Hand-over after the visit to the drone rental firm

They hire out 5-inch FPV racing quadcopters by the hour to beginners, who crash them daily on grass and concrete. They want a bare racing frame with a holder for its antennas, 500 a year, at about 120 US dollars each. They fit everything else.

**What it carries**
- 470 g in all: motors, boards, camera and battery.
- 127 mm propellers, tips at least 8 mm apart.
- Motors: 28 mm across, 34 g, four M3 holes on a 16 mm circle, a 7 mm shaft clip underneath. Screws may enter 3.5 mm at most.
- Boards on M3 squares of 30.5 and 20 mm, with screws reachable in the assembled frame.
- A battery underneath, on a strap 12 mm wide and 2 mm thick.
- Their camera cradle seats 11 mm above the boards' deck at the front, their top plate 25 mm above it at the rear, on M3 threads.
- A flanged SMA socket (1/4-36, flange holes 12.2 mm apart), aimed backward and 25 to 45 degrees up. At least 25 mm from it, centre to centre, a T antenna with a bar of 4.2 to 5 mm.

**What it must do**
- Take 14 N of thrust per motor, and 100 N upward at one motor in a hard landing, without a lasting bend.
- Keep each motor's lowest vibration above 120 Hz, for the flight controller.
- Weigh 65 g with antenna holder and screws.
- Fit a case pocket of 200 x 230 x 45 mm, propellers off.
- After a crash at one motor, staff replace only what is damaged, with one hex key and the boards in place.
- Damage must show, and leave no splinters for hirers' hands.
- The antenna holder gives in a crash and springs back. It stays on at a 5 N pull and comes off by hand below 50 N.

Our shop has filament printers (rigid plastics only), welding, lathes, press brakes, mills and lasers. Outside we use foundries, forges, moulders, extruders, anodisers and fastener stockists.

---

**What a rented racer asks of its frame**

The landing knock sizes the frame. It is 100 N at one motor against 14 N of thrust, and it acts at the end of a long lever. Stiffness comes next: 120 Hz with a 34 g motor needs about (2π × 120)² × 0.034 = 19 N/mm at the motor, before the arm's own mass. The 65 g limit pulls the other way. Repair decides the layout.

| Choice | Options | Decision |
|---|---|---|
| Body | One plate with four arms, or loose arms between two plates | Loose arms. One bent arm would scrap the whole plate, and the boards would have to come off. |
| Footprint | Square, 137 x 137 mm, or stretched, 137 x 168 mm | Stretched. With the same arms, a square puts the corner screws at 16.5, 16.5 mm, only 1.8 mm from the board holes at 15.25, 15.25. |
| Arm material | Glass-filled nylon, carbon laminate or aluminium 7075-T6 | 7075-T6. A solid 9 x 5 mm nylon arm gives about 9 N/mm and 80 Hz. Carbon is lighter, but it splinters and none of our suppliers works it. |
| Antenna holder | Rigid print or moulded TPU | TPU. A rigid print needs no tool, but neither folds nor grips. |

**Where the motors stand**

Corner screws stand at ±16.5, ±32 mm. The arms leave at 45 degrees and reach 73.6 mm to the motor, which puts it at 68.5, 84.0 mm. Propeller tips clear by 137.1 − 127 = 10.1 mm sideways and 41 mm lengthways.

Each motor pad ends in two prongs. They reach 18.3 mm from the motor axis both forward and sideways, 4 mm beyond the motor's body. In a hit straight along the arm the motor still touches before them.

**An arm that slides out**

Each root is 12.5 mm wide and lies in a groove 1 mm deep under the mid plate, with 0.15 mm of play. The arm is 5 mm thick, so the plates stay 4 mm apart and clamp only the arms. The groove's walls take sideways hits.

One corner screw holds each arm. The two roots of a pair are mitred against each other and share one centre screw, which sits in open notches. Separate inner screws would add two screws and two nuts. Mitre and notch are cut on both sides of the root, so one arm fits all four places.

In a 100 N knock the arm pries between the plates' edge, 5 mm outside the corner screw, and its solid inner end, which begins about 22 mm further in. That end presses with 100 × 68.6 / 22 = 310 N, and the edge carries 410 N. A corner screw at 0.9 N m clamps with 0.9 / (0.2 × 0.003) = 1.5 kN.

**Taking weight out of the arm**

The shank is 9 mm wide. A pocket 4.2 mm deep runs along its underside and leaves a 0.8 mm skin on top. It widens from 3.6 to 6 mm towards the motor as the bending moment falls. Up to the pad it removes 53 × 4.8 × 4.2 = 1,070 mm³, or 3 g an arm.

The shank is most stressed about 17 mm from the corner screw, where its modulus is 23 mm³. The knock gives 100 × 56.6 / 23 = 246 MPa there, against a yield of about 500 MPa. Stiffness is about 3 × 71,000 × 63 / 68.6³ = 42 N/mm; I take 36 to allow for give at the root. With the motor and about 5 g of the arm's end, that makes √(36,000 / 0.039) / 2π = 153 Hz.

Around the motor screws the pad is pocketed to a 2 mm floor, so M3 x 5 screws enter the motor by 3 mm.

**Deck and belly**

The mid plate is 3 mm thick, with a lattice whose ribs join the ears, centre screws and board holes. Board holes are tapped through its full thickness. At the centre screws the groove leaves only 2 mm, and these threads are worked at every arm change, so they get hardened press nuts.

The bottom plate is 2 mm thick. Four open slots, at least 6.2 mm wide, let the boards' 5.7 mm screw heads and their key through. The strap runs between the plates. Between the heads of the 20 mm pattern it has 20 − 5.7 = 14.3 mm.

**Antennas that may hit the ground**

The holder pushes onto the rear standoffs. Three ribs in each sleeve press 0.15 mm on the post, and only over the last 3 mm or so of travel. The socket faces backward and 35 degrees up. A stem carries the T antenna in a cross tube, whose axis lies 29 mm from the middle of the socket's face. The tube hangs 4 mm below the screw heads, so in a level landing without a battery it touches first and the stem folds.

**How each piece is made at 500 a year**

Arms cut from sheet need no forging dies. Sheet blanks and one arm pattern keep the plates' and arms' tooling to simple fixtures.

| Piece | Count | Material | Process and what it asks |
|---|---|---|---|
| Arm | 4 | 7075-T6, dark grey anodised | Laser blank, milled; holes and pockets from one side, pocket corners 1.6 mm or more |
| Mid plate | 1 | 7075-T6, orange anodised | Laser blank of 3 mm sheet, milled from both sides; window corners 1.2 mm or more |
| Bottom plate | 1 | 7075-T6, dark grey anodised | Cut to size by laser; holes and spot faces from below |
| Front, rear standoff | 2 + 2 | 7075-T6, anodised | Turned, knurled, tapped |
| Antenna holder | 1 | TPU, 95 Shore A | Injection moulded with slides; at least 1.3 degrees of draft on what opens forward |

Bought: four M3 x 14 and two M3 x 10 button-head screws, all with a 2 mm hex, and two M3 press nuts.

**Leads**

Motor leads lie along the arms under tape. The video lead ends at the socket in the hollow hood. The receiver's lead runs in a 4.5 mm channel in the stem, open to the front. Two cable ties, which the customer fits with the antenna, draw the cross tube shut on it.

**Assembly, and changing an arm**

1. Press the nuts into the mid plate.
2. Fit the bottom plate with its centre screws one turn slack.
3. Slide in an arm until its notch meets the centre screw, then fit its corner screw and standoff. Repeat for the others.
4. Tighten all six crosswise to 0.9 N m with thread lock, holding the standoffs by their knurl.
5. Push on the holder.

To change an arm, remove its corner screw, ease the centre screw and pull the arm out. At the rear, the top plate and holder come off first.

**Check against the brief**

| Target | Verdict |
|---|---|
| Propeller gap 8 mm | Met: 10.1 mm |
| Case pocket 200 x 230 x 45 mm | Met by the bare frame: 174 x 205 x 39 mm as it lies, which leaves 6 mm of height for the top plate and its screws. Open with the battery and the socket's antenna on: the customer must say whether they come off for the case. |
| 65 g | Missed: about 75 g, of which the arms are 39 g. Metal, chosen because it doesn't splinter, costs part of the excess. Before release the two plates, which the knock stresses least, and then the arms must shed 10 g, and still take the knock and stay above 120 Hz. The model doesn't have this lightening yet. |
| 470 g carried, 14 N per motor | Met: 34 MPa in the shank; the knock governs |
| 100 N knock, no lasting bend | To be tested. Estimated peaks are 280 MPa in the arm, 180 in the mid plate and 135 in the bottom plate, but 475 in the arm if one prong takes it all. |
| 120 Hz | To be tested; estimate 153 Hz |
| Motor, board, strap, cradle, top plate and socket fits | Met: 16 mm motor circle, 8 mm bore for the 7 mm clip, screws 3 mm deep; M3 board squares of 30.5 and 20 mm; 14.3 x 4 mm for the strap; M3 standoffs of 11 and 25 mm; 6.5 mm socket hole, flange holes 12.2 mm apart |
| T antenna bar of 4.2 to 5 mm | To be tested: the tube's closed end collars must stretch from 4 to 5 mm |
| Socket 25 to 45 degrees up, T antenna 25 mm away | Met: 35 degrees, 29 mm |
| One hex key, boards in place | To be tested. A 2 mm key turns all six screws, but fingers must hold a 4.6 mm standoff against the thread lock. If they can't, the standoff must be keyed to the mid plate. The customer's motor and top plate screws need a 2 mm hex too; we must ask for that. |
| Damage shows, no splinters | No splinters: met, since metal and TPU don't shed them. Damage shows: to be tested. The arm bends, from about 180 N by estimate, and must then be changed, so staff must be able to see a slight bend. |
| Holder springs back | To be tested. The stem folds 4 mm at an estimated 19 N; then the screw heads meet the ground. |
| Holder pull 5 to 50 N | To be tested; estimate 8 to 43 N over tolerances and friction |
| 120 dollars | Not costed. Sheet blanks and the single arm pattern serve it; the holder's mould works against it. All pieces, the mould and anodising must be priced for 500 a year before release. |

design.py (build123d, millimetres) builds the pieces and their assembly, and ends with product, the parts list, where each made piece names the folder of its shop programs. Its other words: bodies: what moves as one, the first standing still; joins: how the copies of a body hold; joints: a tree, each at 0 in the pose drawn; holds_by: the pair that keeps a setting, or hand, or load; lifted: off the floor for this move; stops: copies that meet at the end of a range; order: each copy with the way it comes from, and how far; show: about six seconds of the product at work; comes_out: pulls right out; part_of: the larger machine; yearly: how many are made in a year; spec: the ratings, loads, sizes and flows of such a product; tools: tool points with their payload; tolerances: datums, sizes and fits that matter, by piece.

FILE: design.py
"""Frame of a 5-inch FPV racing quadcopter with its antenna holder. X to the right, Y forward, Z up."""

import math

from build123d import *


# Layout: a stretched X, 217 between opposite motors
CORNER_X, CORNER_Y = 16.5, 32  # corner screws and standoffs
ARM_ANGLE = 45
ARM_REACH = 73.6  # corner screw to motor centre; leaves 10 between the tips of 127 mm propellers
CENTRE_SCREW_Y = 20  # one screw between the two roots of each pair of arms
SCREW_HOLE = 3.2  # M3, close fit
HOLE_LEAD_IN = 0.3  # where a frame screw enters a piece
STACK_SQUARES = (30.5, 20)  # standard M3 patterns of flight controller and motor controller
EAR_R = 5

# Arm
ARM_T = 5
SHANK_W, ROOT_W = 9, 12.5
FLARE_LENGTH, SHOULDER_R = 17, 8
ROOT_TIP_R = 1  # where the two mitres of a root meet
MITRE_GAP = 0.3  # between the two roots of a pair
MOTOR_CIRCLE, MOTOR_BORE = 16, 8  # standard 16 x 16 M3 seat of 22xx and 23xx motors
PAD_CORNERS = [(-13.5, SHANK_W / 2, 8), (-6.5, 12.5, 4.5), (0.3, 8.3, 6), (14.3, 15.5, 1.8)]  # neck, lobe, waist, prong: x, y from the motor, radius
PAD_FORK = (9.7, 0, 8)
THRUST, KNOCK = 14, 100  # newtons at one motor: at full throttle, and in a hard landing
POCKET_R = 1.6
ARM_SKIN, PAD_FLOOR = 0.8, 2  # left over the pockets; the motor takes M3 x 5 screws
ROOT_POCKET = [(-17.2, 5.3, 2.4), (-3, 4.4, 3)]
SHANK_POCKET = [(4.5, 1.8, 1.7), (ARM_REACH - 16, 3, 20), (ARM_REACH - 5, 2.7, POCKET_R)]  # the walls taper with the bending moment
PAD_POCKET = [(-14, 2.3, POCKET_R), (-6.3, 11.2, 3.4), (0.3, 7.25, 7), (12.9, 13.7, POCKET_R), (8.7, 0, 9)]  # x from the motor
BORE_COLLAR = 9.6  # stands in the pad's pocket, so that the motor bore keeps its length

# Mid plate
MID_T, MID_W = 3, 40.5
FRONT_HOLLOW = 2
EAR_BLEND_R = 10
RIM_CHAMFER, WINDOW_CHAMFER = 0.6, 0.3
GROOVE_DEPTH = 1
GROOVE_PLAY = 0.15  # across a root
GROOVE_R, GROOVE_LEAD_IN = 3, 0.3
NUT_HOLE = 4.2  # for an M3 self-clinching nut

# Windows of the lattice, left side: x, y, corner radius
WINDOW_R = 1.2
END_WINDOW = [(-14.5, 32.5, WINDOW_R), (-5, 25, 3), (5, 25, 3), (14.5, 32.5, WINDOW_R)]  # the rear one repeats the front one
ROOT_WINDOW = [(-16.5, 28, WINDOW_R), (-16.5, 20.5, WINDOW_R), (-3, 13, WINDOW_R), (-3, 16, WINDOW_R)]
REAR_WINDOW = [(-13, -25, WINDOW_R), (-13, -19, WINDOW_R), (-3, -13, WINDOW_R), (-3, -16, WINDOW_R)]
SIDE_WINDOW = [(-17.3, 9.5, WINDOW_R), (-17.3, -2, WINDOW_R), (-9.5, 4.5, WINDOW_R)]
STACK_WINDOW = [(-16.7, -6, WINDOW_R), (-16.7, -12.3, WINDOW_R), (-13.2, -12.3, WINDOW_R), (-13.2, -6.6, 3.2), (-1.5, -6.6, WINDOW_R), (-8.8, 0.7, WINDOW_R)]
CENTRE_WINDOW = [(-7.5, 4.5, WINDOW_R), (0, -3, WINDOW_R), (7.5, 4.5, WINDOW_R), (0, 12, WINDOW_R)]

# Bottom plate
BOTTOM_T, BOTTOM_W = 2, 33
BOTTOM_WAIST_R = 11
BOTTOM_END_Y, BOTTOM_END_R = 28, 10  # floor of the hollow at each end
SPOT_FACE_D, SPOT_FACE_DEPTH = 6.2, 0.5  # sinks a centre screw until it fills its nut
KEY_SLOT = 6.2  # four slots pass the M3 screws of both board stacks, head and all, and their key
WING_R = 1  # the front slots open into the notch of each side
WING_WINDOW = [(14.3, 4.7, 1.5), (6.5, 4.7, 3), (3.3, 0, 4)]  # one half; the spine between the two stays solid and takes the body's twist
LEG_WINDOW, LEG_WINDOW_AT = (13, 6), 10.5  # along each arm, which it drains: long, wide; middle from the corner screw

# Standoffs and bought fasteners
STANDOFF_D = 4.6
FRONT_STANDOFF = 11
REAR_STANDOFF = 25  # inside the holder's sleeves
KNURL_DEPTH, KNURL_LAND = 0.12, 1  # a fine diamond knurl, to be gripped by while the corner screw is turned; plain at each end
STANDOFF_CHAMFER = 0.15  # small, since the foot bears the screw's 1.5 kN
THREAD, PITCH, TAP_DRILL = 3, 0.5, 2.5
THREAD_DEPTH, DRILL_DEPTH = 7, 9  # at each end of a rear standoff
DRILL_POINT = TAP_DRILL / 2 / math.tan(math.radians(118 / 2))
CORNER_SCREW, CENTRE_SCREW = 14, 10  # tightened to 0.9 N m
HEAD_D, HEAD_H, HEAD_FLAT, HEAD_RIM = 5.7, 1.65, 2.6, 0.25  # ISO 7380 M3
KEY_AF, KEY_DEPTH, SCREW_POINT = 2, 1.1, 0.35
NUT_D, NUT_H, NUT_SHANK = 6.35, 1.5, 1.38  # PEM SP-M3-2, hard enough to clinch in 7075; its serrated ring isn't drawn

# Antenna holder; places are y, z from the middle between the sleeves' feet
HOLDER_H = REAR_STANDOFF - 0.3  # so that a top plate bears on the standoffs
SLEEVE_D = 6.6
SLEEVE_BORE, SLEEVE_LEAD_IN = 4.8, 0.3
RIB_R, RIB_LENGTH, RIB_GRIP = 0.5, 3, 0.15  # three ribs at the top of each bore press this deep on the standoff
HOOD_W = 30  # at its base
ROOM_MOUTH, ROOM_Z = (25, 20), 13.1  # the hood is hollow and open to the front: wide, high; height of its middle
ROOM_END = (18, 7.2)  # seat of the socket's flange
FACE_AT, FACE_TILT = (-10, 19.5), 35
FACE_W, FACE_H, FACE_T, FACE_BLEND_R = 21, 8, 2, 0.8
SMA_HOLE, SMA_SCREW, SMA_PITCH = 6.5, 2.6, 12.2  # SMA socket, 1/4-36, with a two-hole flange
TUBE_AT = (-16, -9.2)
TUBE_D, TUBE_LENGTH, TUBE_EDGE_R = 11, 22.5, 0.4
TUBE_BORE, TUBE_MOUTH = 4, 1.1  # the ends stretch over the bar of a T antenna, 4.2 to 5 across
COLLAR_W, TIE_W, TIE_D = 1.5, 3, 9.2  # a groove for a 2.5 mm cable tie behind each collar
HUB_POCKET, HUB_FLOOR_R = (11, 5.5, 2.5), 2  # takes the T's middle, open to the front: long, wide, corner radius
HUB_SLIT = 1.5  # from collar to collar: it gapes as the T is bent in, and the ties draw it shut on the bar
STEM_D, STEM_LEAN, STEM_LENGTH = 10, 28, 23
STEM_CHANNEL = 4.5  # the antenna's neck and lead are laid in from the front
STEM_BLEND_R = 1
DRAFT = 1.5  # of all that is open to the front
BREAK_THROUGH = 0.5

# Levels above the underside of the bottom plate
ARM_Z = BOTTOM_T
MID_Z = ARM_Z + ARM_T - GROOVE_DEPTH
DECK_Z = MID_Z + MID_T

CORNERS = [(sx * CORNER_X, sy * CORNER_Y) for sy in (1, -1) for sx in (-1, 1)]  # front left, front right, rear left, rear right
CENTRES = [(0, CENTRE_SCREW_Y), (0, -CENTRE_SCREW_Y)]
STACK_HOLES = [(sx * a / 2, sy * a / 2) for a in STACK_SQUARES for sx, sy in ((-1, 1), (1, 1), (1, -1), (-1, -1))]
MOTOR_HOLES = [(ARM_REACH + MOTOR_CIRCLE / 2 * math.cos(math.radians(a)), MOTOR_CIRCLE / 2 * math.sin(math.radians(a))) for a in range(45, 360, 90)]
SIN, COS = math.sin(math.radians(ARM_ANGLE)), math.cos(math.radians(ARM_ANGLE))


def heading(x, y):
    """The direction of the arm at that corner."""
    return math.degrees(math.atan2(math.copysign(SIN, y), math.copysign(COS, x)))


def corners_at(sketch, points):
    """The sketch's corners nearest to the points."""
    return [sketch.vertices().sort_by_distance((x, y, 0))[0] for x, y in points]


def both_halves(half):
    """The corners of one half of an outline, and their mirror images about X."""
    return half + [(x, -y, r) for x, y, r in reversed(half) if y]


def from_motor(corners):
    return [(ARM_REACH + x, y, r) for x, y, r in corners]


def rounded_faces(outlines):
    """A face for each list of corners: x, y, radius."""
    with BuildSketch() as faces:
        for corners in outlines:
            with BuildLine():
                FilletPolyline(*[(x, y) for x, y, r in corners], radius=[r for x, y, r in corners], close=True)
            make_face()
    return faces.sketch


def arm_outline():
    """Along +X from the corner screw. The root is mitred on both sides, so that one arm fits all four places. Its notches for the centre
    screw are open along the arm: it slides into its groove as far as that screw, and out again for repair."""
    pad = both_halves(from_motor([*PAD_CORNERS, PAD_FORK]))
    tip_x = -(CORNER_X - MITRE_GAP / 2) / COS
    mitre_x = tip_x + ROOT_W / 2 * SIN / COS
    back = CORNER_Y - CENTRE_SCREW_Y
    notch_x, notch_y = -CORNER_X * COS - back * SIN, back * COS - CORNER_X * SIN
    with BuildSketch() as outline:
        with BuildLine():
            Polyline((FLARE_LENGTH, SHANK_W / 2), *[p[:2] for p in pad], (FLARE_LENGTH, -SHANK_W / 2))
            for side in (1, -1):
                TangentArc((FLARE_LENGTH, side * SHANK_W / 2), (0, side * ROOT_W / 2), tangent=(-1, 0))
            Polyline((0, -ROOT_W / 2), (mitre_x, -ROOT_W / 2), (tip_x, 0), (mitre_x, ROOT_W / 2), (0, ROOT_W / 2))
        make_face()
        for x, y, r in pad + both_halves([(0, ROOT_W / 2, SHOULDER_R), (tip_x, 0, ROOT_TIP_R)]):
            fillet(corners_at(outline, [(x, y)]), r)
        with Locations(*[(notch_x - ROOT_W / 2, side * notch_y) for side in (1, -1)]):
            SlotCenterToCenter(ROOT_W, SCREW_HOLE, mode=Mode.SUBTRACT)
    return outline.sketch


def arm_pockets():
    """The pockets of root, shank and pad, each with its depth."""
    root, shank = (rounded_faces([both_halves(half)]) for half in (ROOT_POCKET, SHANK_POCKET))
    with BuildSketch() as pad:
        add(rounded_faces([both_halves(from_motor(PAD_POCKET))]))
        with Locations((ARM_REACH, 0)):
            Circle(BORE_COLLAR / 2, mode=Mode.SUBTRACT)
    return {"root": (root, ARM_T - ARM_SKIN), "shank": (shank, ARM_T - ARM_SKIN), "pad": (pad.sketch, ARM_T - PAD_FLOOR)}


def make_arm():
    with BuildPart() as arm:
        extrude(arm_outline(), ARM_T)
        for pocket, depth in arm_pockets().values():
            extrude(pocket, depth, dir=(0, 0, 1), mode=Mode.SUBTRACT)
        with Locations(Location((0, 0, 0), (180, 0, 0))):
            CounterSinkHole(SCREW_HOLE / 2, SCREW_HOLE / 2 + HOLE_LEAD_IN, counter_sink_angle=90)
        with Locations(*[(x, y, ARM_T) for x, y in MOTOR_HOLES]):
            Hole(SCREW_HOLE / 2)
        with Locations((ARM_REACH, 0, ARM_T)):
            Hole(MOTOR_BORE / 2)
    return arm.part


def mid_outline():
    end = CORNER_Y + EAR_R
    ear_y = CORNER_Y - math.sqrt(EAR_R**2 - (MID_W / 2 - CORNER_X) ** 2)
    hollow_x = CORNER_X - EAR_R / 2
    with BuildSketch() as outline:
        Rectangle(MID_W, 2 * CORNER_Y)
        Rectangle(2 * CORNER_X, 2 * end)
        with Locations(*CORNERS):
            Circle(EAR_R)
        fillet(corners_at(outline, [(sx * MID_W / 2, sy * ear_y) for sx in (1, -1) for sy in (1, -1)]), EAR_BLEND_R)
        radius = (hollow_x**2 + FRONT_HOLLOW**2) / (2 * FRONT_HOLLOW)
        with Locations((0, end - FRONT_HOLLOW + radius)):
            Circle(radius, mode=Mode.SUBTRACT)
        fillet(corners_at(outline, [(hollow_x, end), (-hollow_x, end)]), EAR_BLEND_R)
    return outline.sketch


def mid_windows():
    """The lattice: ribs run from the ears to the press nuts and between the stack holes."""
    copies = [(CENTRE_WINDOW, 1, 1), (END_WINDOW, 1, 1), (END_WINDOW, 1, -1)]
    copies += [(window, sx, 1) for window in (ROOT_WINDOW, SIDE_WINDOW, STACK_WINDOW, REAR_WINDOW) for sx in (1, -1)]
    return rounded_faces([[(sx * x, sy * y, r) for x, y, r in window] for window, sx, sy in copies])


def groove_outline(wider=0):
    """The V that takes the two front roots; it runs out past the ears."""
    half = (ROOT_W + GROOVE_PLAY) / 2 + wider
    meet = CORNER_Y - CORNER_X * SIN / COS
    inner, outer = (0, meet - half / COS), (0, meet + half / COS)
    ends = [(CORNER_X + 2 * EAR_R * COS + s * half * SIN, CORNER_Y + 2 * EAR_R * SIN - s * half * COS) for s in (1, -1)]
    with BuildSketch() as groove:
        Polygon(inner, *ends, outer, *[(-x, y) for x, y in reversed(ends)], align=None)
        fillet(corners_at(groove, [inner]), GROOVE_R + wider)
        fillet(corners_at(groove, [outer]), GROOVE_R - wider)
    return groove.sketch


def make_mid_plate():
    with BuildPart() as plate:
        extrude(mid_outline(), MID_T)
        extrude(mid_windows(), MID_T, dir=(0, 0, 1), mode=Mode.SUBTRACT)
        chamfer(plate.faces().sort_by(Axis.Z)[-1].outer_wire().edges(), RIM_CHAMFER)
        chamfer([e for w in plate.faces().sort_by(Axis.Z)[-1].inner_wires() for e in w.edges()], WINDOW_CHAMFER)
        for turn in (0, 180):
            extrude(groove_outline().rotate(Axis.Z, turn), GROOVE_DEPTH, dir=(0, 0, 1), mode=Mode.SUBTRACT)
            extrude(groove_outline(GROOVE_LEAD_IN).rotate(Axis.Z, turn), 2 * GROOVE_LEAD_IN, dir=(0, 0, 1), taper=45, mode=Mode.SUBTRACT)
        with Locations(*[Location((x, y, GROOVE_DEPTH), (180, 0, 0)) for x, y in CORNERS]):
            CounterSinkHole(SCREW_HOLE / 2, SCREW_HOLE / 2 + HOLE_LEAD_IN, MID_T, 90)
        with Locations(*[(x, y, MID_T) for x, y in STACK_HOLES]):
            Hole(THREAD / 2)  # tapped M3
        with Locations(*[(x, y, MID_T) for x, y in CENTRES]):
            Hole(NUT_HOLE / 2)
    return plate.part


def bottom_outline():
    """A waisted plate with an ear under each arm."""
    side_y = CORNER_Y - (EAR_R + (CORNER_X - BOTTOM_W / 2) * SIN) / COS
    end_x = CORNER_X - (EAR_R + (CORNER_Y - BOTTOM_END_Y) * COS) / SIN
    with BuildSketch() as outline:
        Rectangle(BOTTOM_W, 2 * BOTTOM_END_Y)
        for x, y in CORNERS:
            with Locations(Location((x, y), heading(x, y)) * Location((-2 * EAR_R, 0))):
                SlotCenterToCenter(4 * EAR_R, 2 * EAR_R)
        for (x, y), r in (((BOTTOM_W / 2, side_y), BOTTOM_WAIST_R), ((end_x, BOTTOM_END_Y), BOTTOM_END_R)):
            fillet(corners_at(outline, [(sx * x, sy * y) for sx in (1, -1) for sy in (1, -1)]), r)
        for x, y in STACK_HOLES[4:]:
            SlotCenterPoint((2 * x, 2 * y), (x, y), KEY_SLOT, mode=Mode.SUBTRACT)
        for x, y in STACK_HOLES[4:6]:
            Polygon((x, y - KEY_SLOT / 2), (2 * x, y - KEY_SLOT / 2), (2 * x, 2 * y), (x, y), align=None, mode=Mode.SUBTRACT)
        wings = outline.edges().filter_by(Axis.Y).filter_by_position(Axis.Y, -KEY_SLOT, KEY_SLOT)
        fillet(wings.vertices(), WING_R)
    return outline.sketch


def bottom_windows():
    with BuildSketch() as windows:
        add(rounded_faces([[(side * x, y, r) for x, y, r in both_halves(WING_WINDOW)] for side in (1, -1)]))
        with Locations(*[Location((x, y), heading(x, y)) * Location((-LEG_WINDOW_AT, 0)) for x, y in CORNERS]):
            SlotOverall(*LEG_WINDOW)
    return windows.sketch


def make_bottom_plate():
    with BuildPart() as plate:
        extrude(bottom_outline(), BOTTOM_T)
        extrude(bottom_windows(), BOTTOM_T, dir=(0, 0, 1), mode=Mode.SUBTRACT)
        with Locations(*[Location((x, y, 0), (180, 0, 0)) for x, y in CENTRES]):
            CounterBoreHole(SCREW_HOLE / 2, SPOT_FACE_D / 2, SPOT_FACE_DEPTH)
        with Locations(*[Location((x, y, z), (180, 0, 0)) for points, z in ((CORNERS, 0), (CENTRES, SPOT_FACE_DEPTH)) for x, y in points]):
            CounterSinkHole(SCREW_HOLE / 2, SCREW_HOLE / 2 + HOLE_LEAD_IN, BOTTOM_T, 90)
    return plate.part


def make_front_standoff():
    """Knurled, and tapped M3 right through."""
    with BuildPart() as post:
        with BuildSketch():
            Circle(STANDOFF_D / 2)
        extrude(amount=FRONT_STANDOFF)
        chamfer(post.edges().filter_by(GeomType.CIRCLE), STANDOFF_CHAMFER)
        with Locations((0, 0, FRONT_STANDOFF)):
            Hole(THREAD / 2)
    return post.part


def make_rear_standoff():
    """Knurled, and tapped M3 at both ends."""
    with BuildPart() as post:
        with BuildSketch():
            Circle(STANDOFF_D / 2)
        extrude(amount=REAR_STANDOFF)
        chamfer(post.edges().filter_by(GeomType.CIRCLE), STANDOFF_CHAMFER)
        for end in (Plane.XZ, Plane((0, 0, REAR_STANDOFF), x_dir=(1, 0, 0), z_dir=(0, 1, 0))):
            with BuildSketch(end):
                Polygon((0, 0), (THREAD / 2, 0), (THREAD / 2, THREAD_DEPTH), (TAP_DRILL / 2, THREAD_DEPTH), (TAP_DRILL / 2, DRILL_DEPTH), (0, DRILL_DEPTH + DRILL_POINT), align=None)
            revolve(axis=Axis.Z, mode=Mode.SUBTRACT)
    return post.part


BACK = Plane.XZ.offset(SLEEVE_D / 2)
FACE = Plane((0, *FACE_AT), x_dir=(1, 0, 0), z_dir=(0, -math.cos(math.radians(FACE_TILT)), math.sin(math.radians(FACE_TILT))))
STEM = Plane((0, *TUBE_AT), x_dir=(1, 0, 0), z_dir=(0, math.sin(math.radians(STEM_LEAN)), math.cos(math.radians(STEM_LEAN))))
HUB = Plane(STEM.origin, x_dir=(1, 0, 0), z_dir=(0, -1, 0))
SLEEVES = [Location((CORNER_X, 0)), Location((-CORNER_X, 0), 180)]


def holder_body():
    """The holder's outside."""
    with BuildPart() as body:
        with BuildSketch():
            SlotCenterToCenter(2 * CORNER_X, SLEEVE_D)
        extrude(amount=HOLDER_H)
        # Hood: a pyramid from the sleeves' back to the socket's face
        with BuildSketch(BACK):
            Rectangle(HOOD_W, HOLDER_H, align=(Align.CENTER, Align.MIN))
        with BuildSketch(FACE):
            SlotOverall(FACE_W, FACE_H)
        loft(ruled=True)
        fillet(body.faces().sort_by_distance(FACE.origin)[0].edges(), FACE_BLEND_R)
        # Stem, blended into the hood
        with BuildSketch(STEM):
            Circle(STEM_D / 2)
        extrude(amount=STEM_LENGTH)
        fillet(body.edges(Select.NEW), STEM_BLEND_R)
        # Cross tube, blended into the stem
        with BuildSketch(STEM) as tube:
            Rectangle(TUBE_LENGTH, TUBE_D / 2, align=(Align.CENTER, Align.MIN))
            with Locations(*[(s * (TUBE_LENGTH / 2 - COLLAR_W - TIE_W / 2), TIE_D / 2) for s in (1, -1)]):
                Rectangle(TIE_W, TUBE_D, align=(Align.CENTER, Align.MIN), mode=Mode.SUBTRACT)
            fillet(tube.vertices().group_by(Axis.Y)[-1], TUBE_EDGE_R)
        revolve(axis=Axis(STEM.origin, STEM.x_dir))
        fillet(body.edges(Select.NEW), STEM_BLEND_R)
    return body.part


def holder_hollow():
    """All that is open to the front."""
    with BuildPart() as hollow:
        # Room inside the hood
        with BuildSketch(BACK) as mouth:
            with Locations((0, ROOM_Z)):
                Rectangle(*ROOM_MOUTH)
        with BuildSketch(FACE.offset(-FACE_T)):
            SlotOverall(*ROOM_END)
        loft(ruled=True)
        extrude(mouth.sketch, -SLEEVE_D - BREAK_THROUGH, taper=-DRAFT)
        # Channel of the stem, pocket and slit of the cross tube
        flare = math.tan(math.radians(DRAFT))
        with BuildSketch(STEM):
            Circle(STEM_CHANNEL / 2)
            Polygon(*[(s * (STEM_CHANNEL / 2 + flare * y), y) for s, y in ((-1, 0), (1, 0), (1, 2 * STEM_D), (-1, 2 * STEM_D))], align=None)
        extrude(amount=STEM_LENGTH)
        with BuildSketch(HUB.offset(HUB_POCKET[1] / 2)):
            RectangleRounded(*HUB_POCKET)
        extrude(amount=-TUBE_D, taper=-DRAFT)
        fillet(hollow.faces().filter_by(HUB).sort_by_distance(HUB.origin)[0].edges(), HUB_FLOOR_R)
        with BuildSketch(HUB):
            Rectangle(TUBE_LENGTH - 2 * COLLAR_W, HUB_SLIT)
        extrude(amount=-TUBE_D / 2 - BREAK_THROUGH, taper=-DRAFT)
    return hollow.part


def socket_holes():
    with BuildSketch() as holes:
        Circle(SMA_HOLE / 2)
        with GridLocations(SMA_PITCH, 0, 2, 1):
            Circle(SMA_SCREW / 2)
    return FACE * holes.sketch


def sleeve_bore():
    with BuildPart() as bore:
        with BuildSketch(Plane.XZ):
            r = SLEEVE_BORE / 2
            Polygon((0, 0), (r + SLEEVE_LEAD_IN, 0), (r, SLEEVE_LEAD_IN), (r, HOLDER_H), (0, HOLDER_H), align=None)
        revolve(axis=Axis.Z)
        with Locations((0, 0, HOLDER_H)), PolarLocations(STANDOFF_D / 2 - RIB_GRIP + RIB_R, 3):
            Cylinder(RIB_R, RIB_LENGTH, align=(Align.CENTER, Align.CENTER, Align.MAX), mode=Mode.SUBTRACT)
            with Locations((0, 0, -RIB_LENGTH)):
                Sphere(RIB_R, mode=Mode.SUBTRACT)
    return bore.part


def tube_bore():
    """The right half."""
    with BuildPart() as bore:
        with BuildSketch(HUB):
            r, end = TUBE_BORE / 2, TUBE_LENGTH / 2
            Polygon((0, 0), (end, 0), (end, r + TUBE_MOUTH), (end - TUBE_MOUTH, r), (0, r), align=None)
        revolve(axis=Axis(HUB.origin, HUB.x_dir))
    return bore.part


def make_antenna_holder():
    with BuildPart() as holder:
        add(holder_body())
        add(holder_hollow(), mode=Mode.SUBTRACT)
        extrude(socket_holes(), -FACE_T, mode=Mode.SUBTRACT)
        with Locations(*SLEEVES):
            add(sleeve_bore(), mode=Mode.SUBTRACT)
        add([tube_bore(), tube_bore().mirror(Plane.YZ)], mode=Mode.SUBTRACT)
    return holder.part


def button_screw(length):
    with BuildPart() as screw:
        with BuildSketch(Plane.XZ):
            with BuildLine():
                Polyline((HEAD_FLAT / 2, HEAD_H), (0, HEAD_H), (0, -length), (THREAD / 2 - SCREW_POINT, -length), (THREAD / 2, SCREW_POINT - length), (THREAD / 2, 0), (HEAD_D / 2, 0), (HEAD_D / 2, HEAD_RIM))
                RadiusArc((HEAD_D / 2, HEAD_RIM), (HEAD_FLAT / 2, HEAD_H), -HEAD_D / 2)
            make_face()
        revolve(axis=Axis.Z)
        with BuildSketch(Plane.XY.offset(HEAD_H)):
            RegularPolygon(KEY_AF / 2, 6, major_radius=False)
        extrude(amount=-KEY_DEPTH, mode=Mode.SUBTRACT)
    return screw.part


def make_corner_screw():
    return button_screw(CORNER_SCREW)


def make_centre_screw():
    return button_screw(CENTRE_SCREW)


def make_press_nut():
    with BuildPart() as nut:
        with BuildSketch():
            Circle(NUT_D / 2)
        extrude(amount=NUT_H)
        with BuildSketch():
            Circle(NUT_HOLE / 2)
        extrude(amount=-NUT_SHANK)
        with Locations((0, 0, NUT_H)):
            Hole(THREAD / 2)
    return nut.part


RUN, RISE = 2 * CORNER_Y + HEAD_FLAT / 2 - TUBE_AT[0], DECK_Z + TUBE_AT[1] + HEAD_H
NOSE_DOWN = math.asin(TUBE_D / 2 / math.hypot(RUN, RISE)) - math.atan2(RISE, RUN)
REST = Location((0, 0, HEAD_H * math.cos(NOSE_DOWN) + (CORNER_Y + HEAD_FLAT / 2) * math.sin(NOSE_DOWN)), (-math.degrees(NOSE_DOWN), 0, 0))


def at(x, y, z):
    return list((REST * Location((x, y, z))).position)


def way(x, y, z):
    return [b - a for a, b in zip(at(0, 0, 0), at(x, y, z))]


def motor_seat(x, y):
    return at(x + math.copysign(ARM_REACH * COS, x), y + math.copysign(ARM_REACH * SIN, y), ARM_Z + ARM_T)


if __name__ == "__main__":
    arm, corner_screw, centre_screw, press_nut = make_arm(), make_corner_screw(), make_centre_screw(), make_press_nut()
    front_standoff, rear_standoff = make_front_standoff(), make_rear_standoff()
    assembly = Compound(children=[
        REST * Location((0, 0, MID_Z)) * make_mid_plate(),  # Mid plate-1
        REST * make_bottom_plate(),  # Bottom plate-1
        *[REST * Location((x, y, ARM_Z), heading(x, y)) * arm for x, y in CORNERS],  # Arm
        *[REST * Location((x, y, DECK_Z)) * press_nut for x, y in CENTRES],  # Press nut
        *[REST * Location((x, y, SPOT_FACE_DEPTH), (180, 0, 0)) * centre_screw for x, y in CENTRES],  # Centre screw, thread lock
        *[REST * Location((x, y, 0), (180, 0, 0)) * corner_screw for x, y in CORNERS],  # Corner screw, thread lock
        *[REST * Location((x, y, DECK_Z)) * front_standoff for x, y in CORNERS[:2]],  # Front standoff
        *[REST * Location((x, y, DECK_Z)) * rear_standoff for x, y in CORNERS[2:]],  # Rear standoff
        REST * Location((0, -CORNER_Y, DECK_Z)) * make_antenna_holder(),  # Antenna holder-1
    ])

UP, DOWN = way(0, 0, 1), way(0, 0, -1)
product = {
    "name": "FPV quadcopter racing frame",
    "yearly": 500,
    "part_of": "5-inch FPV racing quadcopter",
    "pieces": {
        "Arm": {"folder": "arm", "material": "aluminium 7075-T6", "finish": "#38373a anodised"},
        "Bottom plate": {"folder": "bottom_plate", "material": "aluminium 7075-T6", "finish": "#38373a anodised"},
        "Mid plate": {"folder": "mid_plate", "material": "aluminium 7075-T6", "finish": "#e8761c anodised"},
        "Front standoff": {"folder": "front_standoff", "material": "aluminium 7075-T6", "finish": "black anodised"},
        "Rear standoff": {"folder": "rear_standoff", "material": "aluminium 7075-T6", "finish": "aluminium"},  # clear anodised
        "Antenna holder": {"folder": "antenna_holder", "material": "TPU", "finish": "#0868f0 plastic"},  # 95 Shore A
        "Corner screw, thread lock": {"bought": f"ISO7380 M3x{CORNER_SCREW}", "finish": "black zinc flake"},
        "Centre screw, thread lock": {"bought": f"ISO7380 M3x{CENTRE_SCREW}", "finish": "black zinc flake"},
        "Press nut": {"bought": "self-clinching nut PEM SP-M3-2, hardened stainless", "material": "stainless steel 420", "finish": "stainless steel", "grams": 0.35,
                      "threads": [{"male": False, "d": THREAD, "pitch": PITCH, "from": [0, 0, NUT_H], "to": [0, 0, -NUT_SHANK]}]},
    },
    "bodies": {"frame": ["Mid plate-1"], "holder": ["Antenna holder-1"]},
    "joins": [["Press nut-1", "Mid plate-1", "press"], ["Press nut-2", "Mid plate-1", "press"]],  # clinched: the plate flows into the shank's undercut
    # The holder's stem also folds in a crash and springs back, and an arm slides out for repair; neither is listed as a joint
    "joints": [
        {"name": "holder", "type": "slide", "on": "frame", "moves": "holder", "at": at(0, -CORNER_Y, DECK_Z), "axis": UP, "range": [0, 30], "comes_out": True,
         "holds_by": ["Antenna holder-1", "Rear standoff-1"], "lifted": True},
    ],
    "stops": [{"joint": "holder", "at": 0, "between": ["Antenna holder-1", "Mid plate-1"]}],
    # The frame is sold without motors, propellers, boards, battery or cables, so it has no drives and no supply rails.
    "tools": [{"on": "Bottom plate-1", "at": at(0, CENTRE_SCREW_Y / 2, 0), "payload_kg": 0.47}],  # motors, boards, camera and battery, taken at one point
    "tolerances": {
        "Arm": {"general": "ISO 2768-mK", "features": [{"at": [-ROOT_W / 2, side * ROOT_W / 2, ARM_T / 2], "place": 0.05} for side in (1, -1)]},
    },
    "order": [
        {"put": ["Mid plate-1"]},
        {"put": ["Press nut-1", "Press nut-2"], "from": UP, "travel": 10},
        # The bottom plate goes on with its centre screws, left one turn slack. Each arm slides into its groove, between the plates that then
        # hold it, until its notch meets that screw; it is fastened before the next comes. Last, all six screws are tightened crosswise.
        {"group": "bottom", "steps": [{"put": ["Bottom plate-1"]}, {"put": [f"Centre screw, thread lock-{n}" for n in (1, 2)], "from": DOWN, "travel": 15}]},
        {"put": ["@bottom"], "from": DOWN, "travel": 15},
        *[step for n, (x, y) in enumerate(CORNERS, 1) for step in (
            {"put": [f"Arm-{n}"], "from": way(math.copysign(COS, x), math.copysign(SIN, y), 0), "travel": 40},
            {"put": [f"Corner screw, thread lock-{n}"], "from": DOWN, "travel": 20},
            {"put": [f"Front standoff-{n}" if y > 0 else f"Rear standoff-{n - 2}"], "from": UP, "travel": 15})],
        {"put": ["Antenna holder-1"], "from": UP, "travel": 45},
    ],
    "show": [{"move": {"holder": 30}, "seconds": 3}, {"move": {"holder": 0}, "seconds": 3}],
    "spec": {
        "grams": 65,
        "size": [174, 205, 39],
        "mates": [["Mid plate-1", f"holes {a}"] for a in STACK_SQUARES] + [[f"Arm-{n}", f"PCD {MOTOR_CIRCLE}"] for n in (1, 2, 3, 4)],
        "loads": [{"on": f"Arm-{n}", "newtons": THRUST, "way": UP, "at": motor_seat(*corner)} for n, corner in enumerate(CORNERS, 1)]
                 + [{"on": "Arm-1", "newtons": KNOCK, "way": UP, "at": motor_seat(*CORNERS[0])}],
    },
}
